## Background
We supply parts to makers of radio-controlled models, and have our own tool room and assembly line. Our dealers ask for a ready-to-fly camera drone that hikers and travellers can carry in a day bag. We want a foldable camera quadcopter with GPS to sell under our own label, with spares from the same line.

## Goals
- Fly for 30 minutes on one charge, drawing 60 W on average from an 11.1 V pack, which our present charger serves.
- Give 2.9 N of thrust at each rotor at full throttle.
- Fold by hand, without tools, to fit a bag pocket of 200 × 140 × 70 mm. Open arms must stay open in flight.
- Record 1080p video. The camera turns from level to straight down in flight, at 30°/s.
- Pass no more than a quarter of the rotors' vibration to the camera in hover.
- Keep the lens at least 5 mm above flat ground at every camera angle.
- Hold position by satellite, and keep control and live video to 120 m in the open.
- The owner changes the battery without tools and a propeller with a screwdriver. A repair shop can replace an arm.

## Constraints
- Volume: 30,000 a year.
- Factory cost: at most €80 with battery, without handset and charger.
- Take-off mass: at most 550 g.
- A hand may push an arm at its rotor with 15 N, in the plane of folding, against either end of its travel.
- Use outdoors in dry weather, 0 to 40 °C.
- The owner reaches a microSD card (15 × 11 × 1 mm) without opening the aircraft.

---

## Sixty watts set the mass

Thirty minutes at 60 W take 30 Wh. Three lithium polymer cells of 3,000 mAh give 11.1 × 3 = 33.3 Wh and weigh 3 × 56 = 168 g. Four motors of 19 g add 76 g. With shell, boards and camera I budget 455 g.

The 550 g limit is not the hard one. Hover power rises with mass to the power 1.5, so the same rotors at 550 g would draw about 60 × (550/455)^1.5 = 80 W. Every gram counts against flight time first.

Load cases:

- Hover: 0.455 × 9.81 / 4 = 1.1 N a rotor. Full throttle: 2.9 N, so total thrust is 2.6 times the weight.
- Motor reaction: 0.031 N m at full throttle, which tries to turn the arm about its fold hinge.
- Hand: 15 N at 88 mm from the hinge, 1.32 N m on a stop.

## Choices that shape the aircraft

| Question | Option | At the brief's limits | Result |
|---|---|---|---|
| Rotor size | 127 mm | 56 W of motor power grows by 154/127; with 4 W of electronics, 72 W | out, over 60 W |
| | 154 mm | 60 W | chosen |
| Folding | all arms at one level | two 88 mm arms with 26.5 mm motors, end to end, need pivots 202 mm apart | out, the pocket is 200 mm |
| | front pair high, rear pair low | pivots 63 mm apart, arms pass each other | chosen |
| Arm lock | friction clamp | about 73 N of clamping at 4 mm radius and friction 0.15, on plastic that creeps | out |
| | sprung detent | holds by slope | chosen |
| Steady picture | three-axis gimbal | three drives and their electronics | out, on the €80 |
| | one tilt axis on soft mounts | one small servo | chosen |

The rotors stand 218 mm apart across and 164 mm fore and aft, which leaves about 9 mm between front and rear discs, since the motors lean 3° toward each other. Larger propellers would use that up.

## Two levels of arms

The front arms' undersides lie at 29.7 mm above the floor, the rear ones' at 15.5 mm. Each arm is 10.4 mm deep, so 3.8 mm remains between them when folded. The rear motor pods are tall, which brings the rear propellers to within 2 mm of the front ones' height. Each arm swings 126° and lies along the flank. The blades swing freely on their hubs and fold along the flanks, the rear ones partly under the eaves.

Each fork is split: the hull has the lower lug, an inner frame the upper one. Arms drop in from above, and neither moulding needs a slide for the fork.

## A hinge that holds itself open

A 3.5 mm shoulder screw runs into a brass insert in the lower lug. Under its head, a zinc plate with two notches faces an acetal cam in the arm's eye. A spring of about 30 N drives the cam up. Each notch lies 6° past its stop, so the cam stays on its 35° ramp and presses the arm home.

- Hold: 30 N × tan 35° × 3.3 mm = 69 N mm before friction, against 31 N mm of motor reaction and 2.9 × sin 3° × 88 = 13 N mm from the motor's lean. Passing the crest takes an estimated 0.13 N m, or 1.5 N at the motor.
- Open stop: 1,320 N mm / 7.4 mm = 178 N on 3.2 × 2.7 mm, 21 MPa.
- Folded stop: 1,320 / 10 = 132 N on about 13 mm², 10 MPa.
- Screw: at the open stop it takes 193 N, 1.35 mm above its shoulder. Left to the 1.8 mm thread relief alone, the bending would reach about 450 MPa at the relief's top and 760 at its foot, 0.9 mm lower, in steel that yields near 640. The shoulder's seat on the insert and the upper lug round the head must therefore carry part of it, and more when folded, where the load sits higher. The screw must become thicker than an M3, whose 2.2 mm relief would still see (132 − 15) × 5.9 / 1.05 = 660 MPa when folded, with the load about 5 mm up; its size and its hold in both lugs have to be worked out, and the insert, spring, cam, notch plate and eye round it must grow to suit.
- Lift: the spring seats the arm with 30 × 9 = 270 N mm. Hover asks 1.1 × 97 = 107, full thrust 281. At full throttle the arm may therefore take up its 0.1 mm of pin play.

## Rotors and camera: need against supply

| Axis | Needs | Has |
|---|---|---|
| Rotor, direct brushless motor | 0.012 N m in hover, 0.031 at full throttle | 0.025 rated, 0.034 peak |
| Camera tilt, servo with parallel link | 0.007 N m at most from the bias spring | 0.015 rated, 0.03 peak |

Full throttle is thus for climbs, not for cruising. Each motor runs in two 2 × 5 × 2.5 ball bearings.

The tilt link pulls on 6 mm cranks that swing from 45° below to 45° above square, so its lever never drops under 4.2 mm. A torsion spring keeps the play on one side. The unit rests on four hollow silicone balls of 0.3 N/mm: √(1,200 / 0.013) / 2π = 48 Hz. Hover excites it at 133 Hz, so 1/((133/48)² − 1) = 0.15 gets through.

## Battery, boards and wires

The pack slides in from the tail. Two quarters of the tail belong to it: pinched, they free its hooks and serve as the grip. Above the cells, a soft foam pad fills 2.2 mm, which is their room to swell. A pack that runs flat in the air drops the aircraft, so the flight board takes the charge from the pack's voltage at switch-on, counts the current down from there, and at 3.3 Wh, a tenth of the pack, flies home and lands by itself. From 120 m out and 120 m up, 24 s at 5 m/s and 60 s at 2 m/s take 64 × 84 / 3,600 = 1.5 Wh; the rest is for wind and a wrong count. A cold or worn pack gives less, so 10.2 V in hover also starts the landing. Both limits are to be tested.

The frame carries the motor board, the flight board on grommets, and the GPS with its aerial under the roof. The compass sits in the nose, about 45 mm from the battery plug, and the battery leads run touching so that their fields cancel. Strip antennas stand in the rear legs, away from the cells. The 2 W video module gives its heat to a finned spreader in the belly, beside the card window. With the rotors still, its 25 cm² would settle about 2 / (10 × 0.0025) = 80 K above the air and could burn a hand. While the rotors stand still, the flight board therefore has the module close its recording and cuts its supply once it reports 55 °C or stops reporting; the fins lie beyond the thermal pad and are cooler. A timer would start afresh each time the owner switches on. In air of 40 °C the cut comes after about 15 K × 9 J/K / 2 W = 70 s, and the picture returns once the rotors turn. The limit is to be tested on the fins.

Three phase wires and a lamp pair run in each arm. Folding unwinds 6.25 mm × 126° = 14 mm of wire from the eye, which a rolling loop of 4.4 mm radius takes up. The camera ribbon has 28 mm of loop where looking down needs 23.

## Pieces, materials, processes

At 30,000 a year moulds pay for nearly everything. They ask for walls near 1.2 mm, draft, and hollows that open one way; hence arms open below, with covers.

| Pieces | Material | Process |
|---|---|---|
| Hull, frame, top shell, belly cover, arm and leg covers | PC-ABS | injection moulding |
| Arms, propeller hubs, caps, blades | PA6-GF30 | injection moulding |
| Battery tray and lid | PC-ABS V0 | injection moulding, ultrasonic weld |
| Roof strip, button, camera bracket, drum, barrel | ABS | injection moulding |
| Visor, light guide, lamp lenses | PC | injection moulding |
| Detent cam, servo crank; tilt link | acetal; PA6 | injection moulding |
| Hinge pin | 23MnB4 | cold heading, thread rolling, hardening, zinc |
| Notch plate | zinc | die casting |
| Detent spring; bias spring | stainless 304; 301 | coiling |
| Heat spreader | aluminium 6063-T6 | extrusion, sawing, anodising |
| Circuit boards | FR4 | etching, placing, reflow |

Motors, servo, cells, camera, video, compass and GPS modules, antennas, connectors, dampers and the other screws are bought.

## Assembly and repair

Inserts, compass and battery plug go into the hull, then the camera unit. Each arm follows with spring, cam, plate and screw. The frame closes all four hinges with eight screws from below. Video module, belly cover, boards and top shell come next, then propellers and battery.

The price of this order is paid at repair: a new arm means removing top shell, belly cover and frame. All twelve phase wires pass through the frame to the motor board, so they must be unsoldered before it lifts clear, and soldered again.

## Check against the brief

The model below still lacks the thicker hinge screw, a winding and blades matched to full thrust, and a costing; these hold up its release.

| Target | Verdict |
|---|---|
| 30 min at 60 W, 11.1 V | at 455 g, (33.3 − 3.3) / 60 = 0.5 h by calculation before the landing starts; at 477 g, 64 W misses the 60, and the landing starts after 30 / 64 = 0.47 h, 28 min, which misses the 30; to be tested |
| Present charger | voltage suits; the pack has a blade socket and no balance taps, so I ask the buyer whether the charger can be given a plug to match and charge without taps |
| 2.9 N a rotor | not shown: torque has under a tenth to spare, 0.031 of 0.034 N m, and 12,700 rpm takes 12,700 / 1,400 + 1.8 = 10.9 V, which a part-used pack falls below; winding and blades have to be matched to that, then thrust tested |
| Folded 200 × 140 × 70 mm | met: about 172 × 120 × 61 |
| Arms stay open | detent torque suffices; play at full thrust to be tested |
| 1080p, 90° at 30°/s | met by module, travel and servo |
| Vibration at most a quarter | 0.15 by calculation; to be tested |
| Lens 5 mm clear | met: about 6.7 mm at the lowest, under the barrel's rim near 70° of tilt; 7.8 mm looking down |
| Satellite hold, 120 m | to be tested |
| Battery, propeller, arm service | met; the arm is a long bench job |
| 550 g | met: 455 to 477 g |
| 15 N on an arm | missed: stops suffice, but the screw is too weak by itself until it is thicker than an M3; then screw and lugs to be tested |
| 0 to 40 °C, dry | to be tested; the video module runs hottest on the ground with the rotors still, where the flight board cuts it off at 55 °C |
| Card access | met: 19 × 17 mm window |
| €80 | not costed: parts, moulds and labour have to be priced before release; served by the single tilt axis, moulded pieces and bought modules |

A first set may weigh nearer 477 g, which raises the draw to about 64 W, over the 60 W asked, and starts the landing after about 28 minutes. Walls near 1.2 mm leave no cheap way to shed the 22 g, so I ask the buyer: will 64 W do, and 28 minutes before the landing?

Weak spots I accept: the picture is damped but not levelled, so it rolls with the aircraft in gusts. Nothing is sealed against rain.

design.py (build123d, millimetres) builds the pieces and their assembly, and ends with product, the parts list, where each made piece names the folder of its shop programs. Its other words: bodies: what moves as one, the first standing still; joins: how the copies of a body hold; joints: a tree, each at 0 in the pose drawn; after: joints that move first; holds_by: the pair that keeps a setting, or hand, or load; flexible: thin and springy; stops: copies that meet at the end of a range; loops: pins that close a linkage; followers: pushed along until they touch; springs: their two ends; cables: drawn only; order: each copy with the way it comes from, and how far; show: about six seconds of the product at work; comes_out: pulls right out; limbs: a latch, tab or flap that bends as part of its piece; yearly: how many are made in a year; spec: the ratings, loads, sizes and flows of such a product; drives: what moves each axis; tools: tool points with their payload; balances: it walks, flies, swims or balances. Part 1 of 3:

FILE: design.py
"""Folding GPS camera quadcopter. x: to its left, y: to the tail, z: up; the origin lies on the floor amid the rotors."""

import functools
import math

from build123d import *


ARC = "arc"  # marks a point that lies on an arc between its two neighbours
SIDES = (1, -1)  # left, right
FRONT, REAR = -1, 1
CORNERS = [(1, FRONT), (-1, FRONT), (1, REAR), (-1, REAR)]

# Mouldings
WALL = 1.2
RIB = 1.0
DRAFT, FINE_DRAFT = 1.0, 0.6
PLAY = 0.15  # between mouldings that nest
LEAD_IN = 0.3
GATE_ROOM = 0.6  # between a gate's mark and the face that moves past it

# Thread-forming screws ST1.7 x 6, ST1.7 x 7 (through grommets) and ST1.4 x 4, and their bosses
SCREW = dict(d=1.7, length=6, head=3.2, high=1.4, pilot=1.4, clear=2.0, well=3.6, boss=3.8)
LONG_SCREW = SCREW | dict(length=7)
SMALL_SCREW = dict(d=1.4, length=4, head=2.7, high=1.15, pilot=1.15, clear=1.7, well=3.1, boss=3.2)

# Roof: its ridge line (y, z), the fall to each side, and its outline (x, y)
RIDGE = [(-102, 45.8), (-97.8, 48.3), (-91.2, 51.8), (-81.3, 55.8), (-71.5, 58.5), (-61.6, 60.1), (-49, 60.9), (-35, 61), (-15, 61), (5, 61), (25, 61), (40, 61), (50, 60.7), (56, 59.8), (60, 57.9), (66, 51.7), (73, 42.5), (77, 37.2)]
CROWN_SLOPE, CROWN_CURVE = 0.035, 0.0029
CROWN_AT_NOSE, CROWN_FROM, CROWN_TO = 1.55, -55, -92
ROOF_WALL = 1.3
NOSE_PLAN = [(0, -97.8), (14, -95.2, ARC), (25.7, -90.3)]
TAIL_Y = 73
TAIL_PLAN = [(21.9, 71.6), (11, 72.65, ARC), (0, TAIL_Y)]
ROOF_PLAN = [*NOSE_PLAN, (30.3, -72.4, ARC), (33.7, -55.3), (31.2, -43.8, ARC), (26.3, -30), (26.3, 45), (25, 57), (21.9, 63.5), *TAIL_PLAN]
ROOF_PLAN_Z = 48
NOSE_EDGE_R = 0.9

# Flanks, set in under the eaves to take the folded blades, and the scoops for the folded rear motors
FLANK = [(22.7, -57.3), (22.7, 36), (21.5, 47), (21.5, 80)]
FLANK_WALL = 1.25
COVE = [(21.6, 48.5), (23.7, 54.8, ARC), (26.6, 57.3), (26.6, 60), (21.6, 60)]
COVE_Y = (-46, 43)
SCOOP_AT, SCOOP_R, SCOOP_Z = (36, -57.3), 15.5, 40
BROW = [(-73, 45), (-71.4, 50.6, ARC), (-68, 55.4), (-68, 60), (-76, 60), (-76, 45)]

# Ledge between hull and top shell (y, z of its top): low at the tail, high over the front arms
LEDGE = [(-50.5, 44.7), (-15, 44.7), (15, 29.3), (76, 29.3)]
NOSE_RIM = [(-100, 37.6), (-73, 35.2), (-56, 35.2)]
SEAM = [(y, z - WALL) for y, z in LEDGE]
SEAM_Z = SEAM[-1][1]

# Hull: three points on each facet of its left half
BELLY_Z = 9.6
HULL_FACETS = {
    "side": [(26, 0, 29), (26, 50, 29), (25.7, 0, 12)],
    "quarter": [(26, 56, 29), (24.6, 74, 29), (25.7, 56, 12)],
    "tail": [(0, 74.3, 29.3), (20, 74.3, 29.3), (0, 67.3, 13.3)],
    "tail corner": [(24.7, 71, 21.5), (25.8, 56.6, 16), (21.6, 67.3, 13.3)],
    "belly": [(0, 0, BELLY_Z), (20, 0, BELLY_Z), (0, 20, BELLY_Z)],
    "rise": [(0, 20, BELLY_Z), (20, 20, BELLY_Z), (0, 67.3, 13.3)],
    "bilge": [(25.7, 0, 12.3), (25.7, 20, 12.3), (21.5, 0, BELLY_Z)],
    "rear bilge": [(25.7, 20, 12.3), (25.7, 67.3, 16), (21.5, 20, BELLY_Z)],
    "bow": [(0, -56, 28), (20, -56, 28), (0, -51.5, 13.4)],
    "forefoot": [(0, -51.5, 13.4), (20, -51.5, 13.4), (0, -44, BELLY_Z)],
    "bow corner": [(25.8, -43, 14.6), (18.5, -51.5, 13.4), (21.5, -53, 19.5)],
}
HULL_MIDDLE = (0, 10, 28)
CHIN_Z, CHIN_BACK = 37.4, -56.3
CHIN_TOP = CHIN_Z + WALL

# Visor: the left half of its window (x, z)
VISOR = [(0, 46), (23.2, 46), (24, 44.8), (23, 39.8), (14.6, 39.8), (11.6, 44.1), (0, 44.1)]
VISOR_FLANGE = (22.8, 38.9, 45.8)  # half width, foot, top
VISOR_SUNK, VISOR_INSIDE = 0.2, -86

# Roof strip, a gloss insert, with the shield button at its front end
STRIP = [(0, -49.6), (7.1, -41, ARC), (9.6, -28.5), (4.6, 75), (0, 75)]
STRIP_T, STRIP_FOOT_Z = 1.0, 42.8
SHIELD = [(0, -47.7), (6.2, -40, ARC), (8.4, -29.1), (0, -29.1)]
GUIDE_T, GUIDE_Z, GUIDE_SEAT_Z = 1.0, 56.6, 57.7
GLOW_AT, GLOW_GAP, LIGHT_LEG = (7.85, -33.5), 1.3, (2.4, 6.4)  # a leg of the guide stands over each LED and fans its light out into the ring
BUTTON_TAB = 6
BUTTON_AT, BUTTON_STEM_D, BUTTON_TRAVEL, BUTTON_FREE = (0, -36), 2.8, 0.25, 0.4

# Arms and their forks
PIVOT_X = 37
PIVOT_Y = {FRONT: -32, REAR: 31}
ARM_Z = {FRONT: 29.7, REAR: 15.5}
ARM_LENGTH, ARM_H, ARM_ANGLE, FOLD = 88, 10.4, 35, 126
ARM_ROWS = [  # along the arm: inner side, outer side, the width of the bevel on each
    (0, -8.6, 5.5, 0.4, 0.4), (12, -8.6, 5.5, 0.4, 0.4), (20, -8.5, 5.5, 0.6, 3.8), (24.5, -7.4, 5.5, 3.7, 3.8), (69, -6.1, 5.8, 3.7, 3.8), (74.5, -5.9, 5.9, 3.7, 3.8), (81, -5.9, 5.9, 3.7, 3.8)]
BEVEL_SLOPE = 0.68
ARM_WALL = 1.5
ARM_END_H, ARM_END_FROM = {FRONT: 7.8, REAR: ARM_H}, 70
EYE_R = 5.5
FORK = {FRONT: [(24, -20.8), (41.7, -23.2), (41.7, -42.2), (24, -44.4)], REAR: [(24, 18), (42, 21.7), (42, 40), (24, 42.4)]}
LUG_Z, CAP_GAP, LUG_CORNER, LUG_EDGE = 26.6, 0.2, 1.2, 0.5
FORK_BACK_X, FOLD_STOP_X, FORK_RIB_X, FORK_RIB_T = 26.7, 28.15, 30.5, 1.3
HEEL_R, HEEL_H, HEEL_FROM, HEEL_TO, STOP_SPAN = 9, 2.7, 155, 180, 40  # open stop
WIRE_WINDOW = (-1.2, 8.9, 2.9)  # behind each fork, for the wires' rolling loop: from and to, outward from the pivot, and its sill

# Arm hinge: a shoulder screw in a brass insert holds notch plate, cam and spring down in the arm's eye. The spring presses the arm
# onto the lower lug and loads neither lug; the upper lug steadies head and plate. Cam, plate, bore and lug are greased with PTFE silicone grease
PIN_D, PIN_HEAD, PIN_FILLET, PIN_SOCKET = 3.5, (5.5, 1.1), 0.2, (2, 1.6)
PIN_THREAD, PIN_PITCH, PIN_RELIEF = (2.5, 3), 0.45, (1.8, 0.9)  # the relief to DIN 76
PIN_BORE, INSERT, INSERT_HOLE = 3.6, (3.5, 3), 4
SLEEVE_D, SLEEVE_H = 5.4, 6.8
PLATE_D, PLATE_T, PLATE_SUNK, PLATE_PLAY = 7, 1.6, 1, 0.1
PLATE_KEY, KEY_LEAD = (3, 6.6, 4, 2), 0.8  # from, reach, width, height; its bevels turn the plate up the cam's ramp as the frame goes on
PLATE_Z = ARM_H + CAP_GAP + PLATE_SUNK - PLATE_T
KEY_ANGLE = 180 - FOLD / 2  # from the open arm
CAM_D, CAM_SPLINE, CAM_PLAY, CAM_T = 7.7, (4.45, 2.4), 0.1, 2  # two splines: reach, width
CAM_FLAT = CAM_D / 2 + CAM_PLAY - GATE_ROOM  # from the axis: the gate lies on it
CAM_LIFT, CAM_CREST, CAM_RIDGE, CAM_RAMP = 0.9, 0.5, 6.6, 35
OVERRUN = 6  # each notch lies so far past its stop: the cam stays on the ramp and presses the arm home
CAM_DROP = round(CAM_RIDGE / 2 * math.sin(math.radians(OVERRUN)) * math.tan(math.radians(CAM_RAMP)), 2)
CAM_Z = PLATE_Z - CAM_DROP - CAM_T
SPRING_OD, SPRING_WIRE, SPRING_COILS, SPRING_FREE = 7.5, 1, 2.5, 8.9  # 30 N fitted, 38 N on the crest: 0.13 N m to fold
SPRING_L = CAM_Z - WALL

# Motor pods, rear legs and arm covers
POD_R = 11.7
POD_TOP = {FRONT: 8.1, REAR: 20.3}
POD_BLEND = 2.5
CANT = 3  # each motor leans sideways, about its arm
SEAT_D, SEAT_DEPTH, SEAT_T = 20.4, 2.2, 1.4
SHAFT_HOLE, M2_CLEAR, LEAD_SLOT, LEAD_SLOT_R = 5, 2.3, (5.6, 2.2), 8.5
REAR_POD_Z = 7
UNDERSIDE = {FRONT: [(-30, 0), (120, 0)], REAR: [(-30, 0), (71, 0), (76.5, 0.9), (87.5, 6.2), (90.5, REAR_POD_Z), (120, REAR_POD_Z)]}
LEG_ROWS = [(REAR_POD_Z, 3, 11.65, 7.1), (6.6, 3.7, 11.64, 6.3), (5.9, 4.15, 11.62, 5.8), (4.8, 4.35, 11.6, 5.5), (0.6 - ARM_Z[REAR], 5.7, 11.1, 3.05), (-ARM_Z[REAR], 6.1, 10.7, 2.6)]  # height, near face, radius of the far face, half width
LEG_ROOM = [(REAR_POD_Z + 2, 5.3, 9.4, 4.7), (WALL - ARM_Z[REAR], 6.8, 9.1, 1.9)]
COVER_T, COVER_FROM, COVER_SEAT = 1.1, 9.4, 2.4
COVER_SCREWS = [(14, -1.3), (60, 0.2)]
COVER_RESTS, LEG_WINGS = (9.2, 50), (8.9, 36, 115, 14)  # radius, angle; inner radius, from, to, top
WIRE_CLAMP = (10, 3, 6)  # a silicone bush on the first screw's boss
ARM_RIBS, ARM_RIB_DEPTH = (33, 42, 51), 2.1
LAMP_AT, LAMP_WINDOW, LAMP_BOARD, LAMP_Z, LAMP_PAD = (36, 0), (8.6, 3.2), (14, 6, 0.8), 3.2, (-5.2, 1)

# Outrunner 2204: three M2 holes on a 12 circle below, two 11 apart above, bearings 2 x 5 x 2.5
BELL_D, BELL_H, BELL_Z, BELL_EDGE = 26.5, 8.4, 3.3, 1.3
BELL_TOP = BELL_Z + BELL_H
BELL_SLOT, BELL_SLOT_R, BELL_SLOT_TURN = (4, 1), 9.4, 45
MOTOR_BASE_D, MOTOR_BASE_T, MOTOR_HOLES_R = 16, 3, 6
STATOR_D, STATOR_Z, STATOR_H, STATOR_SLOTS, POLES = 22, 4.4, 3.8, 9, 12
BELL_CAP_T, SHAFT_D, SPIGOT = 2.2, 2, (3, 1.4)
BELL_WALL, BELL_LIP, BELL_BOSS_D = 0.9, 0.5, 4  # the aluminium cap is hollow round three bosses, and its lip centres the steel flux ring
BELL_CAP_Z = BELL_TOP - BELL_CAP_T
MOTOR_TUBE, BEARING, BEARING_Z = (7, 9), (5, 2.5), (1.2, 6.5)

# Propellers
PROP_ANGLE = dict(zip(CORNERS, (-91, -86, -88, -88)))
BLADE_PIVOT, BLADE_SWING = 5.5, 95
HUB_L, HUB_W, HUB_T, HUB_GAP, HUB_POST_D, HUB_BLOCK = 19.6, 8.6, 1.8, 3.3, 3.9, 5.4
CAP_T, CAP_BOSS, CAP_WELL, CAP_WEB = 1.8, (6.8, 2.7), (4.3, 0.9), (4.6, 2.5)
BLADE_EYE_D, BLADE_EYE_T, BLADE_NECK = 7.2, 3.15, 4.6
BLADE_ROWS = [  # radius, width in plan, pitch angle, thickness
    (10, 4.6, 4, 2.5), (15, 5.5, 18, 2.2), (20, 7.5, 24, 1.9), (25, 10.3, 24, 1.7), (30, 13, 22, 1.6), (36, 14.8, 19.5, 1.5), (43, 15.2, 17, 1.4),
    (50, 14.5, 15, 1.3), (57, 13.1, 13, 1.2), (64, 11, 12, 1.1), (71, 8.2, 11, 1.0), (77, 5.2, 10, 0.9)]
BLADE_CAMBER, BLADE_CONE = 0.025, 1
BLADE_EDGE, BLADE_TAPER, BLADE_LEAST, BLADE_NOSE = 0.3, 1.2, 0.82, 0.45  # the trailing edge, its taper from the least wall that fills, and the round nose

# Feet: the rear ones under their forks, the front ones on the belly cover
REAR_FOOT = [(23, 9), (29.5, 9), (31.7, 8.2, ARC), (32.8, 6.2), (33.9, -3), (38.8, -3), (40.1, 6.6), (42.5, 8.4), (42.5, 16), (23, 16)]
REAR_FOOT_Y, REAR_FOOT_RUN = 17.5, (0, 25.5, 2.6)
REAR_FOOT_SIDE = [(23.5, 0), (37.6, 0), (38.55, 0.35, ARC), (39, 1.2), (40.4, 9), (45, 11), (45, 16), (16, 16), (16, 8), (20.6, 7), (22, 1.2), (22.5, 0.35, ARC)]
FOOT_SLOT, FOOT_CORES, FORK_CORE = (35, 38, 23.7, 37.5), [(23.7, PIVOT_Y[REAR] - INSERT[0]), (PIVOT_Y[REAR] + INSERT[0], 37.5)], (26.4, 31.4, 21.6, 39.6)  # the cores leave a boss twice as wide as the insert
FRONT_FOOT = [(0, 13.3, 17, -34.7, -24), (8, 12.8, 18.6, -38.6, -21.8)]  # height, x from, x to, y from, y to
BELLY_COVER, BELLY_COVER_Z, BELLY_COVER_EDGE = (21.3, -44, 22.5), 7.5, 1.1
BELLY_OPENING, POCKET_Z = (15.3, -35.8, 14.8), (12.5, 13.5)  # the video module's pocket, and its roof under the battery
BELLY_SCREWS = [(s * x, y) for s in SIDES for x, y in ((9, -39.7), (10, 19.3))]
VENTS, VENT, VENT_PITCH, VENT_Y = 7, (1.6, 16), 3.4, 36  # outlet for the air that enters under the nose
RAIL_GAP = (21, 43)  # lets that air through each rail under the battery
CARD_WINDOW, CARD_Y, NAIL_NOTCH = (19, 17), -23, 8  # round a hinged socket for a microSD card 15 x 11

# Battery: three 783496 pouch cells in a two-piece case that slides in from the tail
PACK_X, PACK_Y, PACK_Z, PACK_WALL, PACK_NOSE = 18.45, -44, (13.7, 41.5), 1.0, 1.5
PACK_FLOOR, PACK_CEILING = PACK_Z[0] + PACK_WALL, PACK_Z[1] - PACK_WALL
CELL, CELL_Y, CELL_TAPE = (34, 96, 7.8), 14.2, 0.1
CELL_Z = [PACK_FLOOR + k * (CELL[2] + CELL_TAPE) for k in range(3)]
CELL_TOP = CELL_Z[-1] + CELL[2]  # 2.2 under the lid: room for 9% of swelling
CELL_PAD = (28, 82)
BAY_X, BAY_TOP, BAY_END, RAIL_Z = 18.75, 41.8, 56, 13.6
PACK_BOARD, PACK_BOARD_Y, PACK_BOARD_Z, TAB_X, TAB_SLOT = (32, 24, 1.0), -37.4, 27.4, 9.5, 5
WELD_LIP, WELD_RIDGE = (0.45, 0.5), (0.4, 0.3)  # the step that locates the halves, and the energy director: width, height
THERMISTOR, THERMISTOR_PADS = (1.6, 6, 0.6), (1, 38)  # on the top cell; its pads' half pitch and height

# The tail's two quarters belong to the battery. Pinched between finger and thumb with about 6 N, they free its hooks and draw it out
WING_Y, WING_TOP, PACK_STOP = BAY_END + 0.5, SEAM_Z - 0.3, BAY_END + 0.05
WING_WALL, WING_ROOT, WING_AXIS = 1.4, (18.8, 70.5, 22), (0, 0.4, 0.92)  # they bend where the leaning tail leaves the case
CATCH_X, CATCH_Y = 23.7, 54.2  # a rib in the hull
HOOK_X, HOOK_BARB, HOOK_TIP, HOOK_Z = (22.35, 23.55), 0.95, 50.3, 20
LATCH_TRAVEL, LATCH_ANGLE = 1.3, 4.8  # until each quarter stops on the case

# Blade plug
SOCKET, PLUG_Y, PLUG_EAR_X, PLUG_EAR_T = (15, 6), (-50.4, -44.6), 11, 1.5
BLADES_X, CONTACT = (-4.5, -1.5, 1.5, 4.5), (0.6, 3, 4.5)
PLUG_Z = SEAM_Z - SOCKET[1] / 2
PLUG_SCREWS = [(s * PLUG_EAR_X, sum(PLUG_Y) / 2) for s in SIDES]

# Frame, boards and modules
DECK_TOP, DECK_Y, DECK_RAMP, DECK_NOSE_X, TUNNEL_X = BAY_TOP + WALL, (-57.5, 62), 6, 18.3, 19.9
FRAME_SCREW_X, FRAME_SCREW_AT, FRAME_SEAT = 22, (-13, 11.8), 6
WIRE_SLOT, PLUG_WAY = (20.12, 21.52, -10.4, -3.4), (17.4, 1.2)  # the slot that the arm's wires lie in opens into a way of 4.1 x 4.6 for their plugs
DECK_RIBS, DECK_RIB_H = (-36.6, -25.6), 1.6  # tie the two front forks together
NOSE_SCREWS = [(s * 23.3, -75.8) for s in SIDES]
TAIL_SCREWS = [(s * 12, 58.2) for s in SIDES]
CUP_SEAT = 1.7
BOARD_Z, BOARD_T = 47.6, 1.2
BOARD_TOP = BOARD_Z + BOARD_T
MOTOR_BOARD, MOTOR_BOARD_Y = (36, 56), 25.5
MOTOR_BOARD_HOLES = [(s * 15, y) for s in SIDES for y in (0.5, 50.5)]
PHASE_X, PHASE_Y, PHASE_PITCH = 15.4, {FRONT: 12.5, REAR: 36}, 5.8
LAMP_PLUG_X, LAMP_PLUG_Y = {FRONT: 8.6, REAR: 14.6}, 24.25
POWER_PAD, LINK_PLUG_Y, FRONT_PLUGS, AERIAL_PLUG = (2.6, LAMP_PLUG_Y), (-7.2, 0.8), (11, -39.6), (-14.6, -19)
FLIGHT_BOARD, FLIGHT_BOARD_Y = (36, 39), -23.5
FLIGHT_BOARD_HOLES = [(s * 13.8, y) for s in SIDES for y in (-30.5, -8.2)]
BOARD_CORNER, BOARD_HOLE = 2, 2.0
GROMMET_D, GROMMET_NECK, GROMMET_LIP = 5.4, 3.4, 1.0
EYELET_D, EYELET_FLANGE = 2.5, (5, 0.3)
SWITCH, SWITCH_H = (6, 3.2), 4.3
GPS_BOARD, GPS_Y, GPS_Z, GPS_PATCH = (30, 20, 1), -58, 50, (18, 4)
GPS_SCREWS = [(s * 12.4, -54) for s in SIDES]
DECK_WINDOWS = [(0, -43.7, 30.4, 11.5), (0, -14, 18, 16), (0, 25, 22, 36)]  # x, y, width, length
COMPASS, COMPASS_Y = (11, 7, 1), -93.1  # in the tip of the nose, 45 from the battery's plug and leads
VIDEO_BOARD, VIDEO_Y, VIDEO_Z = (29, 49, 1), -10.5, 11.3
VIDEO_PEGS, VIDEO_PEG_D, PEG_D = [(s * 12.6, y) for s in SIDES for y in (-33, 12)], 1.4, 1.6
VIDEO_CHIP, CARD_SOCKET = (22, 1), (14.5, 13.6, 1.8)
RIBBON_SOCKET, SUPPLY_SOCKET, COAX_SOCKET = (0, -33.4, 7, 3, 1), (12, -27.5, 4.5, 6, 1.5), (12.4, -19.5, 2.6, 2.6, 1.5)  # x, y, width, length, height with the plug in
SPREADER, SPREADER_Y, FINS, FIN, FIN_PITCH = (38, 29.6, 0.9), 1.8, 14, (1, 1.8), 2.5
ANTENNA, ANTENNA_X = (3.4, 0.8, 24), 8.5  # a strip upright in each rear leg

# Camera: a drum between two cheeks, tilted by a servo through a parallel link
# Drum and bracket each show a seam on the middle, where their halves meet
TILT_Y, TILT_Z, TILT = -75.5, 23.3, 90
DRUM_R, DRUM_X, DRUM_WALL = 9.6, 9, 1.1
BARREL_D, BARREL_REACH, BARREL_MOUTH, LENS_D = 12.7, 15.5, 1, 8
BARREL_FLANGE = (0.6, 1.2)
CHEEK_R, CHEEK_X, BRACKET_WALL = 10.4, (9.3, 13.1), 1.1
BRACKET_BACK, BRACKET_STEP, BRACKET_TOP, BRIDGE_Z, BRIDGE_BEVEL = -60.2, 27.2, 47.3, 33.2, 3.2
TRUNNION_D, CRANK_R, CRANK_ANGLE, CRANK_PIN_D, PIVOT_PLAY = 3.4, 6, -45, 1.8, 0.12
LINK_X, LINK_EYE_D, LINK_W = (9.8, 11.7), 3.9, 2.2
SERVO_Z, SERVO_BOX, SERVO_SHAFT = 39.5, (-11.9, 5.6, -79.5, -63.5, 8), (3, 1.1, 9.2)
CRANK_X = (7.2, 9.6)
BRACKET_SCREW, BRACKET_PEG = (-82, 41), (-63.4, 30.6)
BRACKET_SEAT = CHEEK_X[1] - WALL  # the screw's head is sunk, clear of the damper beside it
EAR_X, EAR_Y, EAR_Z, EAR_W, EAR_TIP = 17, (-82, -66), 43.2, 7.4, 2.4
EARS = [(s * EAR_X, y) for s in SIDES for y in EAR_Y]
DAMPER_D, DAMPER_WALL, DAMPER_LIP, DAMPER_BORE = 6.6, 0.5, (4.8, 0.8), 1.8  # hollow balls of 0.3 N/mm: the 13 g camera sways at 48 Hz, the rotors turn at 133 and more
BIAS_R, BIAS_WIRE, BIAS_PITCH, BIAS_TURNS, BIAS_LEG, BIAS_FREE, BIAS_X = 3.3, 0.4, 0.45, 4.25, 6, 60, -11.6  # 3 to 7 N mm keep link, trunnions and gears on one flank
RIBBON_SLOT, LEAD_NOTCH = (7, 3.4, 4.6), (8, 39, 45.5)  # width, foot, top
SENSOR, HOLDER = (12, 3.5, 4.5), (10, -2.5)  # M8 lens holder on its sensor board


# ---------------------------------------------------------------- features

def outline(points):
    """A sketch through the points, with straight lines and three-point arcs."""
    ring, edges = [*points, points[0]], []
    for k in range(len(points)):
        if ring[k + 1][-1] == ARC:
            edges.append(Edge.make_three_point_arc(ring[k][:2], ring[k + 1][:2], ring[k + 2][:2]))
        elif ring[k][-1] != ARC:
            edges.append(Edge.make_line(ring[k], ring[k + 1]))
    face = Face(Wire(edges))
    return face if face.normal_at().Z > 0 else -face


def whole(half):
    """The outline whose left half this is; a point on the middle stays only if it is a corner."""
    ring = [*half, *[(-p[0], *p[1:]) for p in reversed(half) if p[0]]]
    return [p for k, p in enumerate(ring) if p[0] or ring[k - 1][1] != p[1]]


def rect(x0, x1, y0, y1):
    return [(x0, y0), (x1, y0), (x1, y1), (x0, y1)]


def grown(points, amount):
    """The outline moved outward by amount."""
    if not amount:
        return outline(points)
    face = Face(outline(points).outer_wire().offset_2d(amount, kind=Kind.INTERSECTION))
    return face if face.normal_at().Z > 0 else -face


def polar(r, angle):
    return r * math.cos(math.radians(angle)), r * math.sin(math.radians(angle))


def sector(r0, r1, a0, a1):
    middle = (a0 + a1) / 2
    return [polar(r0, a0), polar(r1, a0), (*polar(r1, middle), ARC), polar(r1, a1), polar(r0, a1), (*polar(r0, middle), ARC)]


def lean(height, angle):
    return height * math.tan(math.radians(angle))


def pad(sketch, start, end, taper=0, plane=Plane.XY, true_at=None):
    """The sketch extruded from start to end, narrowing that way by the draft angle taper; it has its true size at start, or at true_at."""
    with BuildPart() as part:
        with BuildSketch(plane.offset(start)):
            add(outline(sketch) if isinstance(sketch, list) else sketch)
        extrude(amount=end - start)
        if taper:
            neutral = Plane(plane.offset(start if true_at is None else true_at).origin, z_dir=plane.z_dir * (end - start))
            draft([f for f in part.faces() if abs(f.normal_at().dot(plane.z_dir)) < 0.5], neutral, taper)
    return part.part


def across(points, x0=-60, x1=60, taper=0):
    """A side view (y, z) extruded along x."""
    return pad(points, x0, x1, taper, Plane.YZ)


def along(points, y0, y1, taper=0):
    """A front view (x, z) extruded along y."""
    return pad(points, -y0, -y1, taper, Plane.XZ)


def block(x0, x1, y0, y1, z0, z1, taper=0):
    return pad(rect(x0, x1, y0, y1), z0, z1, taper)


def post(at, d, start, end, taper=0, plane=Plane.XY):
    """A round boss or hole of diameter d at start, narrowing toward end."""
    origin, high = plane.from_local_coords((*at, start)), abs(end - start)
    base = Plane(origin, z_dir=plane.z_dir * (end - start))
    return Solid.make_cone(d / 2, d / 2 - lean(high, taper), high, base) if taper else Solid.make_cylinder(d / 2, high, base)


def bore(at, d, mouth, end, taper=FINE_DRAFT, plane=Plane.XY, lead=LEAD_IN):
    """A cored hole of diameter d, from its mouth, which has a lead-in, to end."""
    r, deep = d / 2, abs(end - mouth)
    section = Wire.make_polygon([(x, 0, z) for x, z in ((0, -0.1), (r + lead + 0.1, -0.1), (r, lead), (r - lean(deep - lead, taper), deep), (0, deep))])
    return Plane(plane.from_local_coords((*at, mouth)), z_dir=plane.z_dir * (end - mouth)) * Solid.revolve(Face(section), 360, Axis.Z)


def pilot(at, mouth, end, screw=SCREW, plane=Plane.XY):
    return bore(at, screw["pilot"], mouth, end, plane=plane, lead=0.2)


def below(line, floor=-30):
    return [*line, (line[-1][0], floor), (line[0][0], floor)]


def pair(shape):
    """The shape and its image on the other side."""
    return [shape, shape.mirror(Plane.YZ)]


def cup(at, z, seat, screw=SCREW, floor=WALL):
    """A cup on a wall whose outside is at z, in which a screw's head sinks: its outside, and what is cored from it."""
    wide = screw["well"] + 2 * RIB
    return post(at, wide, seat + floor, z + 0.3, -FINE_DRAFT), [post(at, screw["well"], seat, z - 3, -FINE_DRAFT), post(at, screw["clear"], seat - 1, seat + floor + 1)]


# ---------------------------------------------------------------- the skin

@functools.cache
def roof(depth=0.0):
    """All that lies under the roof, or depth under it."""
    sections = []
    for x in (0, 12, 24, 37):
        fall = CROWN_SLOPE * x + CROWN_CURVE * x * x
        steeper = lambda y: 1 + (CROWN_AT_NOSE - 1) * min(max((y - CROWN_FROM) / (CROWN_TO - CROWN_FROM), 0), 1)
        line = [Vector(x, y, z - fall * steeper(y)) for y, z in RIDGE]
        ways = [(line[min(k + 1, len(line) - 1)] - line[max(k - 1, 0)]).normalized() for k in range(len(line))]
        line = [p + Vector(0, t.Z, -t.Y) * depth for p, t in zip(line, ways)]
        top = Edge.make_spline(line, parameters=[y - RIDGE[0][0] for y, _ in RIDGE])
        corners = [line[-1], Vector(x, line[-1].Y, -5), Vector(x, line[0].Y, -5), line[0]]
        sections.append(Wire([top, *(Edge.make_line(a, b) for a, b in zip(corners, corners[1:]))]))
    left = Solid.make_loft(sections)
    return left.fuse(left.mirror(Plane.YZ))


def scoops(more=0.0, taper=DRAFT):
    """The two hollows behind the cheeks, wider at the foot by taper."""
    d = 2 * (SCOOP_R + more + lean(SCOOP_Z, taper))
    return pair(post(SCOOP_AT, d, 0, 65, taper))


def flanks(more=0.0, taper=FINE_DRAFT):
    """What lies outside the two flanks."""
    line = [(x - more, y) for x, y in FLANK]
    return pair(pad([*line, (60, line[-1][1]), (60, line[0][1])], 20, 65, taper, true_at=LEDGE[-1][1]))


@functools.cache
def tub(inset=0.0, without=()):
    """The faceted hull, or the room inset inside it, with no top; without: facets that are left open too."""
    with BuildPart() as part:
        add(block(-30, 30, -70, 85, 0, 50))
        for points in (points for name, points in HULL_FACETS.items() if name not in without):
            a, b, c = map(Vector, points)
            out = (b - a).cross(c - a).normalized()
            out *= math.copysign(1, out.dot(a - Vector(HULL_MIDDLE)))
            for s in SIDES if abs(out.X) > 1e-6 else (1,):
                face = a - out * inset
                split(bisect_by=Plane((s * face.X, face.Y, face.Z), z_dir=(s * out.X, out.Y, out.Z)), keep=Keep.BOTTOM)
        add(scoops(inset), mode=Mode.SUBTRACT)
    return part.part


def nose(inset, z0, z1):
    """The nose's outline, inset, straight up."""
    return pad(grown(whole(ROOF_PLAN), -inset), z0, z1)


NOSE_INSIDE = 1.4  # from the roof's outline to the room in the top shell
HULL_RIM = [*NOSE_RIM, *SEAM]
SHELL_RIM = [*NOSE_RIM, SEAM[0], *LEDGE]


def frame_screws(end):
    return [(FRAME_SCREW_X, PIVOT_Y[end] + end * y) for y in FRAME_SCREW_AT]


def cap_z(end):
    """The underside of a fork's upper lug."""
    return ARM_Z[end] + ARM_H + CAP_GAP


def fork_edge(end, outer, x):
    """The y of a fork's inner or outer end at x."""
    (x0, y0), (x1, y1) = (FORK[end][3], FORK[end][2]) if outer else FORK[end][:2]
    return y0 + (y1 - y0) * (x - x0) / (x1 - x0)


def hull_wells():
    """The screw wells in the hull: place, the wall's outside, the seat."""
    deep = [((s * x, y), BELLY_Z - 1, ARM_Z[end] + FRAME_SEAT - WALL) for s, end in CORNERS for x, y in frame_screws(end)]
    return deep + [(at, CHIN_Z, CHIN_Z + CUP_SEAT) for at in NOSE_SCREWS]


def foot_cores():
    """What is cored from under the left rear fork and foot."""
    x0, x1, y0, y1 = FOOT_SLOT
    top = ARM_Z[REAR] - WALL
    return [block(x0, x1, y0, y1, -1, top - INSERT_HOLE, FINE_DRAFT), *(block(x0, x1, a, b, -1, top, FINE_DRAFT) for a, b in FOOT_CORES), block(*FORK_CORE, 5, top, DRAFT)]


def lug(end, top, foot):
    """A lug with round corners."""
    with BuildPart() as part:
        add(pad(FORK[end], top, foot, DRAFT))
        fillet([e for e in part.edges() if e.bounding_box().min.X > PIVOT_X and e.bounding_box().size.Z > 1], LUG_CORNER)
    return part.part


def lug_rim(part, end, z):
    """The edges of a lug's face at z, but for its root."""
    return [e for e in part.edges() if abs(e.center().Z - z) < 0.01 and e.center().X > FORK[end][0][0] + 1]


def fork(end):
    """The left lower lug with its ribs and its stop."""
    top, back = ARM_Z[end], FORK[end][0][0]
    with BuildPart() as part:
        if end == FRONT:
            add(lug(end, top, LUG_Z))
            chamfer(lug_rim(part, end, LUG_Z), LUG_EDGE)
        else:
            add(lug(end, top, 0))
            add(Solid.extrude(Plane.XZ.offset(-REAR_FOOT_Y) * outline(REAR_FOOT), REAR_FOOT_RUN), mode=Mode.INTERSECT)
            add(across(REAR_FOOT_SIDE), mode=Mode.INTERSECT)
        inner = lambda x, t=0: (x, fork_edge(end, False, x) + end * t)
        outer = lambda x, t=0: (x, fork_edge(end, True, x) - end * t)
        ribs = [inner(back), inner(FOLD_STOP_X), inner(FOLD_STOP_X, FORK_RIB_T), inner(FORK_BACK_X, FORK_RIB_T), outer(FORK_BACK_X, FORK_RIB_T), outer(FORK_RIB_X, FORK_RIB_T), outer(FORK_RIB_X), outer(back)]
        add(pad(ribs, top, cap_z(end), FINE_DRAFT))
        first = ARM_ANGLE + HEEL_TO
        with Locations((PIVOT_X, PIVOT_Y[end])):
            add(pad(sector(EYE_R + 0.3, HEEL_R, end * first, end * (first + STOP_SPAN)), top, top + HEEL_H))
    return part.part


def belly_opening():
    x, y0, y1 = BELLY_OPENING
    return pad(rect(-x, x, y0, y1), 0, POCKET_Z[0], DRAFT, true_at=BELLY_Z)


def lead_ways():
    """Into the video module's pocket: ahead for the ribbon, at the left for its supply lead and its coaxial lead."""
    x, y0, _ = BELLY_OPENING
    return [block(-4.5, 4.5, y0 - 4.5, y0 + 1, RAIL_Z + 1, 5, DRAFT), block(x - 1, x + 3.4, SUPPLY_SOCKET[1] - 3.5, COAX_SOCKET[1] + 2.5, RAIL_Z + 1, 5, DRAFT)]


def frame_notch(end):
    """The notch in the hull's rim that takes an upper lug."""
    return pad(grown(FORK[end], 0.1), cap_z(end), 50, -DRAFT)


def make_hull():
    with BuildPart() as hull:
        add(tub() & across(below(HULL_RIM)) & block(-40, 40, -100, BAY_END, 0, 50))
        # the chin, let into the nose, and the bow wall that carries it
        with BuildPart(mode=Mode.PRIVATE) as chin:
            add(nose(NOSE_INSIDE + PLAY, CHIN_Z, CHIN_TOP) & block(-40, 40, -100, CHIN_BACK - 2, 0, 50))
            add(tub() & block(-40, 40, -70, CHIN_BACK, NOSE_RIM[-1][1] - 1, CHIN_TOP))
            add(scoops(FLANK_WALL + 2 * PLAY, 0), mode=Mode.SUBTRACT)
        add(chin.part)
        add(block(-CHEEK_X[1], CHEEK_X[1], BRACKET_BACK + 1.2, -54, CHIN_Z, BRACKET_STEP, DRAFT))
        for end in (FRONT, REAR):
            add(pair(fork(end)))
        add(tub(WALL), mode=Mode.SUBTRACT)

        # what stands inside
        with BuildPart(mode=Mode.PRIVATE) as inside:
            for at, z, seat in hull_wells()[:-2]:
                wide = SCREW["well"] + 2 * RIB
                x, y = abs(at[0]), at[1]
                tube = pad([(x, y - wide / 2), (x + 4, y - wide / 2), (x + 4, y + wide / 2), (x, y + wide / 2), (x - wide / 2, y, ARC)], seat + WALL, z, -FINE_DRAFT)
                add(tube if at[0] > 0 else tube.mirror(Plane.YZ))
            x, y0, y1 = BELLY_OPENING
            add(block(-x - WALL, x + WALL, y0 - WALL, y1 + WALL, POCKET_Z[1], BELLY_Z, -DRAFT))
            for run in ((y0 - 2 * WALL, RAIL_GAP[0]), (RAIL_GAP[1], BAY_END - 4)):  # rails under the battery
                add(pair(block(x - 0.2, x + WALL + 0.1, *run, RAIL_Z, BELLY_Z, -DRAFT)))
            add(pair(pad([(CATCH_X, CATCH_Y), (27, CATCH_Y), (27, BAY_END - 0.3), (CATCH_X + 0.5, BAY_END - 0.3), (CATCH_X, BAY_END - 0.8)], HOOK_Z - 8, WING_TOP, FINE_DRAFT, true_at=HOOK_Z + 2)))
            for at in BELLY_SCREWS:
                add(post(at, SMALL_SCREW["boss"] + 0.4, RAIL_Z, BELLY_Z, -DRAFT))
            for px, py in PLUG_SCREWS:
                add(post((px, py), SCREW["boss"], PLUG_Z, BELLY_Z, -FINE_DRAFT))
                add(block(px - RIB / 2, px + RIB / 2, -60, py, PLUG_Z - 1, BELLY_Z, -FINE_DRAFT))
            add(tub(WALL / 2), mode=Mode.INTERSECT)
        add(inside.part)
        add([cup(*well)[0] for well in hull_wells()[-2:]])
        half, high = COMPASS[0] / 2 + PLAY, CHIN_TOP + COMPASS[1] - 1
        add(pad(whole([(0, COMPASS_Y - RIB), (half + RIB, COMPASS_Y - RIB), (half + RIB, COMPASS_Y + 1.3), (half, COMPASS_Y + 1.3), (half, COMPASS_Y - 0.05), (0, COMPASS_Y - 0.05)]), high, CHIN_Z + 0.3, -FINE_DRAFT, true_at=high - 2))

        # openings: the bay's mouth, belly, vents, camera, upper lugs, wire ways and the holes for the inserts
        add(across([(BAY_END - 6, RAIL_Z), (BAY_END - 1.5, RAIL_Z - 0.2), (BAY_END + 0.1, RAIL_Z - 0.6), (BAY_END + 0.1, RAIL_Z + 1), (BAY_END - 6, RAIL_Z + 1)], -BAY_X, BAY_X), mode=Mode.SUBTRACT)
        add([belly_opening(), *lead_ways()], mode=Mode.SUBTRACT)
        for at in VIDEO_PEGS:
            add([post(at, 2.6, POCKET_Z[0] + 0.2, VIDEO_Z + VIDEO_BOARD[2]), post(at, VIDEO_PEG_D, POCKET_Z[0], VIDEO_Z - 0.5)])
        with BuildSketch(Plane.XY.offset(BELLY_Z)):
            with Locations((0, VENT_Y)), GridLocations(VENT_PITCH, 0, VENTS, 1):
                SlotOverall(VENT[1], VENT[0], rotation=90)
        extrude(amount=RAIL_Z - BELLY_Z, mode=Mode.SUBTRACT)
        add(block(-CHEEK_X[1] - 0.6, CHEEK_X[1] + 0.6, TILT_Y - CHEEK_R - 0.6, BRACKET_BACK + 0.6, CHIN_Z - 1, 50), mode=Mode.SUBTRACT)
        add(block(-BARREL_D / 2 - 0.6, BARREL_D / 2 + 0.6, TILT_Y - BARREL_REACH - 0.6, TILT_Y, CHIN_Z - 1, 50), mode=Mode.SUBTRACT)  # cooling inlet
        for end in (FRONT, REAR):
            add(pair(frame_notch(end)), mode=Mode.SUBTRACT)
            first, last, sill = WIRE_WINDOW
            add(pair(block(23.5, FORK_BACK_X + 0.6, PIVOT_Y[end] + end * first, PIVOT_Y[end] + end * last, ARM_Z[end] + sill, 50, -DRAFT)), mode=Mode.SUBTRACT)
            add(pair(post((PIVOT_X, PIVOT_Y[end]), INSERT[0], ARM_Z[end] + 0.1, ARM_Z[end] - INSERT_HOLE)), mode=Mode.SUBTRACT)
        for core in foot_cores():
            add(pair(core), mode=Mode.SUBTRACT)
        add([core for well in hull_wells() for core in cup(*well)[1]], mode=Mode.SUBTRACT)
        add([pilot(at, BELLY_Z, RAIL_Z + 1, SMALL_SCREW) for at in BELLY_SCREWS], mode=Mode.SUBTRACT)
        add([pilot(at, PLUG_Z, PLUG_Z - SCREW["length"]) for at in PLUG_SCREWS], mode=Mode.SUBTRACT)
        add([bore(at, GROMMET_NECK, CHIN_TOP, CHIN_Z - 1, 0, lead=0.2) for at in EARS], mode=Mode.SUBTRACT)
    return hull.part


def shield(more):
    return grown(whole(SHIELD), more)


def visor_window(more=0.0):
    return along(grown(whole(VISOR), more), -105, VISOR_INSIDE)


def make_top_shell():
    plan = whole(ROOF_PLAN)
    with BuildPart() as shell:
        add(pad(plan, 65, 20, DRAFT, true_at=ROOF_PLAN_Z))
        add(roof(), mode=Mode.INTERSECT)
        add(across(below(SHELL_RIM)), mode=Mode.SUBTRACT)
        corner = NOSE_PLAN[-1]
        fillet([e for e in shell.edges() if e.bounding_box().max.Y < corner[1] + 0.5 and e.bounding_box().max.Z > ROOF_PLAN_Z - 2], NOSE_EDGE_R)

        with BuildPart(mode=Mode.PRIVATE) as recess:  # the flanks under the eaves
            add(flanks())
            add(scoops(0, FINE_DRAFT))
            add(pair(along(COVE, *COVE_Y)), mode=Mode.SUBTRACT)
            add(across(BROW), mode=Mode.SUBTRACT)
            add(roof(ROOF_WALL), mode=Mode.INTERSECT)
        add(recess.part, mode=Mode.SUBTRACT)

        with BuildPart(mode=Mode.PRIVATE) as room:
            add(pad(grown(plan, -NOSE_INSIDE), 20, 65, FINE_DRAFT, true_at=NOSE_RIM[-1][1]))
            add(flanks(FLANK_WALL, -FINE_DRAFT), mode=Mode.SUBTRACT)
            add(scoops(FLANK_WALL, -FINE_DRAFT), mode=Mode.SUBTRACT)
            add(roof(ROOF_WALL), mode=Mode.INTERSECT)
            add(pad(grown(whole(STRIP), WALL), 30, 65) - roof(STRIP_T + 1.1), mode=Mode.SUBTRACT)
            add(pad(shield(2.6), GUIDE_SEAT_Z, 65), mode=Mode.SUBTRACT)
            foot, tail_foot = CHIN_Z + CUP_SEAT + WALL, BAY_TOP + CUP_SEAT + WALL
            for x, y in NOSE_SCREWS:
                add(post((x, y), SCREW["boss"], foot, 65, -FINE_DRAFT), mode=Mode.SUBTRACT)
                add(block(x, 1.5 * x, y - RIB / 2, y + RIB / 2, foot + 2, 65, -FINE_DRAFT), mode=Mode.SUBTRACT)
            for at in TAIL_SCREWS:
                add(post(at, SCREW["boss"], tail_foot, 65, -FINE_DRAFT), mode=Mode.SUBTRACT)
        add(room.part, mode=Mode.SUBTRACT)

        add(pad(shield(0.08), 50, 65), mode=Mode.SUBTRACT)
        add(visor_window(), mode=Mode.SUBTRACT)
        add(block(-BAY_X, BAY_X, DECK_Y[1] + 2, 90, BAY_TOP, 20, -DRAFT), mode=Mode.SUBTRACT)
        add(pad(grown(whole(STRIP), 0.08), STRIP_FOOT_Z - 0.08, 65) - roof(STRIP_T), mode=Mode.SUBTRACT)
        add([pilot(at, foot, foot + SCREW["length"]) for at in NOSE_SCREWS], mode=Mode.SUBTRACT)
        add([pilot(at, tail_foot, tail_foot + SCREW["length"]) for at in TAIL_SCREWS], mode=Mode.SUBTRACT)
    return shell.part


def make_roof_strip():
    with BuildPart() as strip:
        add(pad(whole(STRIP), STRIP_FOOT_Z, 65))
        add(roof(0.03), mode=Mode.INTERSECT)
        add(roof(STRIP_T - 0.02), mode=Mode.SUBTRACT)
        add(pad(shield(0.08), 50, 65), mode=Mode.SUBTRACT)
    return strip.part


def make_light_guide():
    with BuildPart() as guide:
        add(pad(shield(0), GUIDE_Z, 65, FINE_DRAFT))
        add(roof(0.03), mode=Mode.INTERSECT)
        add(pad(shield(1.2), GUIDE_Z, GUIDE_SEAT_Z))  # flange
        foot, y, (narrow, wide) = BOARD_TOP + GLOW_GAP, GLOW_AT[1], LIGHT_LEG
        add(across([(y - narrow / 2, foot), (y + narrow / 2, foot), (y + wide / 2, GUIDE_Z + 0.1), (y - wide / 2, GUIDE_Z + 0.1)]) & pad(shield(0.4), GUIDE_SEAT_Z, foot - 1, FINE_DRAFT))
        add(pad(shield(-GUIDE_T), foot - 1, 65, FINE_DRAFT, true_at=GUIDE_Z - 1), mode=Mode.SUBTRACT)
    return guide.part


BUTTON_Z = GUIDE_Z - BUTTON_FREE - WALL
SWITCH_TOP = BOARD_TOP + SWITCH_H


def make_button():
    with BuildPart() as button:
        add(pad(shield(-GUIDE_T - 0.2), BUTTON_Z, 65, FINE_DRAFT))
        add(roof(0.03), mode=Mode.INTERSECT)
        add(pad(shield(-0.1), BUTTON_Z, BUTTON_Z + WALL) & block(-BUTTON_TAB / 2, BUTTON_TAB / 2, -60, 0, 50, 65))  # a tab at each end, and the stem
        add(pad(shield(-GUIDE_T - 1.3), BUTTON_Z - 1, 65, FINE_DRAFT) & roof(ROOF_WALL), mode=Mode.SUBTRACT)
        add(post(BUTTON_AT, BUTTON_STEM_D, SWITCH_TOP, 60.2, -FINE_DRAFT))
    return button.part


VISOR_BACK = NOSE_INSIDE + PLAY


def make_visor():
    with BuildPart() as visor:
        add(visor_window(-0.08))
        add(nose(VISOR_SUNK, 30, 50), mode=Mode.INTERSECT)
        x, z0, z1 = VISOR_FLANGE
        add(block(-x, x, -105, VISOR_INSIDE, z0, z1) & nose(VISOR_BACK, 30, 50))
        add(nose(VISOR_BACK + RIB, 30, 50), mode=Mode.SUBTRACT)
        add(block(-30, 30, NOSE_PLAN[-1][1] + 0.9, -80, 30, 50), mode=Mode.SUBTRACT)
    return visor.part


def tunnel():
    """The battery bay, up to the deck."""
    return pad(rect(-BAY_X, BAY_X, -80, 100), BAY_TOP, 10, -FINE_DRAFT)

def cam_ridge(length):
    """The ridge on a detent cam, and the notch that it drops into, along x."""
    half = CAM_CREST / 2
    foot = half + lean(CAM_LIFT + 0.2, 90 - CAM_RAMP)
    return across([(-foot, -0.2), (foot, -0.2), (half, CAM_LIFT), (-half, CAM_LIFT)], -length / 2, length / 2)


def plate_plan(more=0.0):
    """The notch plate with its key, which lies along x."""
    r, reach, half = PLATE_D / 2 + more, PLATE_KEY[1] + more, PLATE_KEY[2] / 2 + more
    root = math.sqrt(r * r - half * half)
    return [(root, -half), (reach, -half), (reach, half), (root, half), (-r, 0, ARC)]


def plate_pocket():
    """In an upper lug, for the notch plate, its key and the screw's head."""
    _, reach, wide, high = PLATE_KEY
    half, deep = wide / 2 + PLATE_PLAY, high + 2 * PLATE_PLAY
    key = across(whole([(0, -0.1), (half + LEAD_IN + 0.1, -0.1), (half, LEAD_IN), (half - lean(deep, DRAFT), deep), (0, deep)]), 0, reach + LEAD_IN)
    return key + bore((0, 0), PLATE_D + PLATE_PLAY, 0, PLATE_SUNK + PLATE_PLAY, DRAFT, lead=0.2) + post((0, 0), PIN_HEAD[0] + 2 * PLATE_PLAY, 0, deep, DRAFT)


def wire_slot(end):
    """Through the frame behind a left fork: the slot for the arm's wires, and the way for their plugs."""
    (x0, x1, first, last), (inner, outer), z = WIRE_SLOT, PLUG_WAY, cap_z(end)
    slot = [(x1, first), (x1, outer), (inner, outer), (inner, last), (x0, last), (x0, first)]
    return pad([(x, PIVOT_Y[end] + end * u) for x, u in slot], z - 1, 50, FINE_DRAFT, true_at=z + 3)


def make_frame():
    """The ledge, the four upper lugs, the battery tunnel and the board deck in one."""
    with BuildPart() as frame:
        add(tub() & across([*LEDGE, *reversed(SEAM)]))
        add(block(-TUNNEL_X, TUNNEL_X, -60, 90, 0, 50), mode=Mode.SUBTRACT)
        for end in (FRONT, REAR):
            top, y = LEDGE[0 if end == FRONT else -1][1], PIVOT_Y[end]
            back = FORK[end][0][0]
            upper = lug(end, top, cap_z(end))
            upper = upper.solid().chamfer(LUG_EDGE, None, lug_rim(upper, end, top))
            add(pair(upper))
            add(pair(block(BAY_X - 0.2, back + 0.3, *(y + end * (u - 0.5) for u in FRAME_SCREW_AT), top - 0.5, cap_z(end), DRAFT)))
            for at in frame_screws(end):
                add(pair(post(at, SCREW["boss"], ARM_Z[end] + FRAME_SEAT, top - 0.4, -FINE_DRAFT)))

        # tunnel walls and deck
        (y0, high), (y1, _), (y2, low), _ = LEDGE
        at_height = lambda z: y1 + (y2 - y1) * (high - z) / (high - low)
        wall = [(y0, BAY_TOP), (y0, high), (y1, high), (at_height(DECK_TOP), DECK_TOP), (DECK_Y[1], DECK_TOP), (DECK_Y[1] + DECK_RAMP, low), (TAIL_Y, low), (TAIL_Y, low - WALL), (y2, low - WALL), (at_height(BAY_TOP + WALL), BAY_TOP)]
        add(pair(across(wall, BAY_X - 0.5, 21) & pad(rect(0, TUNNEL_X, -80, 100), 50, 20, -FINE_DRAFT, true_at=high)))
        add(block(-BAY_X, BAY_X, y0, DECK_Y[1], BAY_TOP, DECK_TOP))
        add(block(-DECK_NOSE_X, DECK_NOSE_X, DECK_Y[0], y0 + 1, BAY_TOP, DECK_TOP))
        add(tunnel(), mode=Mode.SUBTRACT)
        with BuildSketch(Plane.XY.offset(BAY_TOP)):
            for x, y, wide, long in DECK_WINDOWS:
                with Locations((x, y)):
                    RectangleRounded(wide, long, 3)
        extrude(amount=WALL, mode=Mode.SUBTRACT)
        add([block(-BAY_X - 0.5, BAY_X + 0.5, y - WALL / 2, y + WALL / 2, BAY_TOP + 0.3, DECK_TOP + DECK_RIB_H, DRAFT) for y in DECK_RIBS])
        seats = [(at, BOARD_Z) for at in MOTOR_BOARD_HOLES] + [(at, BOARD_Z - GROMMET_LIP) for at in FLIGHT_BOARD_HOLES] + [(at, GPS_Z) for at in GPS_SCREWS]
        add([post(at, SCREW["boss"], z, BAY_TOP + 0.3, -DRAFT) for at, z in seats])
        add([pilot(at, z, z - SCREW["length"]) for at, z in seats], mode=Mode.SUBTRACT)
        add(pair(post((4.2, DECK_RIBS[0]), 2.4, BOARD_Z - 0.4, BAY_TOP + 0.3, -DRAFT)))  # back the flight board against a hard press
        for at in TAIL_SCREWS:
            outside, cores = cup(at, BAY_TOP, BAY_TOP + CUP_SEAT)
            add(outside)
            add(cores, mode=Mode.SUBTRACT)

        for end in (FRONT, REAR):
            z, y = cap_z(end), PIVOT_Y[end]
            add(pair(Location((PIVOT_X, y, z), (0, 0, end * (ARM_ANGLE + KEY_ANGLE))) * plate_pocket()), mode=Mode.SUBTRACT)
            add(pair(wire_slot(end)), mode=Mode.SUBTRACT)
            for at in frame_screws(end):
                add(pair(pilot(at, ARM_Z[end] + FRAME_SEAT, z + 1.8)), mode=Mode.SUBTRACT)
        y = PIVOT_Y[FRONT]
        add(pair(block(25.8, 28.8, y - 9, y + 8, cap_z(FRONT) - 1, LEDGE[0][1] - 1.8, DRAFT)), mode=Mode.SUBTRACT)  # cores out the thick front lugs
    return frame.part


BELLY_FLOOR = BELLY_COVER_Z + WALL


def make_belly_cover():
    x, y0, y1 = BELLY_COVER
    with BuildPart() as cover:
        with BuildSketch(Plane.XY.offset(BELLY_Z)):
            with Locations((0, (y0 + y1) / 2)):
                RectangleRounded(2 * x, y1 - y0, 3)
        extrude(amount=BELLY_COVER_Z - BELLY_Z)
        chamfer(cover.edges().group_by(Axis.Z)[0], BELLY_COVER_EDGE)
        ox, oy0, oy1 = BELLY_OPENING
        add(block(-ox, ox, oy0, oy1, BELLY_FLOOR, BELLY_Z + 1), mode=Mode.SUBTRACT)
        for inset in (0, WALL):
            rows = [Plane.XY.offset(z + inset + 2 * bool(inset and z)) * outline(rect(a + inset, b - inset, c + inset, d - inset)) for z, a, b, c, d in FRONT_FOOT]
            add(pair(Solid.make_loft([row.outer_wire() for row in rows], ruled=True)), mode=Mode.SUBTRACT if inset else Mode.ADD)

        # seat and window for the heat spreader, card window, posts under the video module and screw wells
        wide, long, _ = SPREADER
        with BuildSketch(Plane.XY.offset(BELLY_FLOOR)):
            with Locations((0, SPREADER_Y)):
                Rectangle(wide + 2 * PLAY, long + 2 * PLAY)
        extrude(amount=WALL, mode=Mode.SUBTRACT)
        with BuildSketch(Plane.XY.offset(BELLY_COVER_Z)):
            with Locations((0, SPREADER_Y)):
                Rectangle(FINS * FIN_PITCH - FIN[0], long + 2 * PLAY)
            with Locations((0, CARD_Y)):
                RectangleRounded(*CARD_WINDOW, 1.5)
            with Locations((2 - CARD_WINDOW[0] / 2, CARD_Y)):
                Circle(NAIL_NOTCH / 2)
        extrude(amount=WALL, mode=Mode.SUBTRACT)
        add(pair(post((7.5, RIBBON_SOCKET[1]), 2.4, VIDEO_Z, BELLY_FLOOR - 0.3)))
        for at in BELLY_SCREWS:
            add([post(at, SMALL_SCREW["well"], BELLY_COVER_Z - 1, BELLY_Z - 0.9), post(at, SMALL_SCREW["clear"], BELLY_COVER_Z, BELLY_Z + 1)], mode=Mode.SUBTRACT)
    return cover.part


# ---------------------------------------------------------------- arms
# An arm lies along x from its pivot. As drawn it is the rear left or front right one; the other hand is its mirror image.

def beam(end, inset=0.0, start=0.0):
    """The arm's bevelled beam, or the channel inset in it, which is open below."""
    sections = []
    for k, (x, y0, y1, b0, b1) in enumerate(ARM_ROWS):
        top = (ARM_END_H[end] if x > ARM_END_FROM else ARM_H) - inset
        foot, y0, y1 = -1.0 * bool(inset), y0 + inset, y1 - inset
        b0, b1 = (max(b - 0.6 * inset, 0.3) for b in (b0, b1))
        z0, z1 = top - b0 * BEVEL_SLOPE, top - b1 * BEVEL_SLOPE
        ring = [(y0 + lean(foot, DRAFT), foot), (y1 - lean(foot, DRAFT), foot), (y1 - lean(z1, DRAFT), z1), (y1 - b1, top), (y0 + b0, top), (y0 + lean(z0, DRAFT), z0)]
        sections.append(Wire.make_polygon([(x if k else start + lean(z, DRAFT), y, z) for y, z in ring]))
    return Solid.make_loft(sections, ruled=True)


def under(end, lift=0.0):
    """All that lies under an arm's underside, lifted by so much."""
    return along(below([(x, z + lift) for x, z in UNDERSIDE[end]]), -30, 30)


def motor_seat(end):
    return Location((ARM_LENGTH, 0, POD_TOP[end]), (CANT, 0, 0)) * Location((0, 0, -SEAT_DEPTH))


def over_seat(end, high, back=POD_R + 1):
    """All that lies higher than so much above the motor's canted seat."""
    return motor_seat(end) * block(-back, 20, -20, 20, high, 30)


def pod(end, inset=0.0):
    r = POD_R - inset + lean(UNDERSIDE[end][-1][1], DRAFT)
    return post((ARM_LENGTH, 0), 2 * r, 0, POD_TOP[end] + 1, DRAFT) - over_seat(end, SEAT_DEPTH)


MOTOR_SCREWS = [polar(MOTOR_HOLES_R, a) for a in (0, 120, 240)]


def cam_plan(more=0.0):
    """The detent cam with its two splines, which lie along x."""
    r, reach, half = CAM_D / 2 + more, CAM_SPLINE[0] + more, CAM_SPLINE[1] / 2 + more / 2
    root, tip = (math.sqrt(v * v - half * half) for v in (r, reach))
    return [point for s in SIDES for point in ((s * root, -s * half), (s * tip, -s * half), (s * reach, 0, ARC), (s * tip, s * half), (s * root, s * half), (0, s * r, ARC))]


def cam_pocket():
    keyways = pad(cam_plan(CAM_PLAY), SLEEVE_H - 0.3, ARM_H + 1, -FINE_DRAFT, true_at=CAM_Z)
    return keyways + post((0, 0), CAM_D, WALL, SLEEVE_H, -FINE_DRAFT)


def stop_way():
    """Where the hull's open stop passes under the root of a folding arm."""
    return pad(sector(EYE_R + 0.5, HEEL_R + 0.25, -100, -10), -1, HEEL_H + 0.2)


def seat_holes(end):
    """Through the motor's seat: holes for its shaft and screws, and a slot for its wires."""
    with BuildPart() as holes:
        with BuildSketch(Plane(motor_seat(end).position + Vector(0, 0.04, 1))):
            Circle(SHAFT_HOLE / 2)
            with Locations(*MOTOR_SCREWS):
                Circle(M2_CLEAR / 2)
            with Locations((-LEAD_SLOT_R, 0)):
                SlotOverall(*LEAD_SLOT, rotation=90)
        extrude(amount=-SEAT_T - 1.5)
    return holes.part
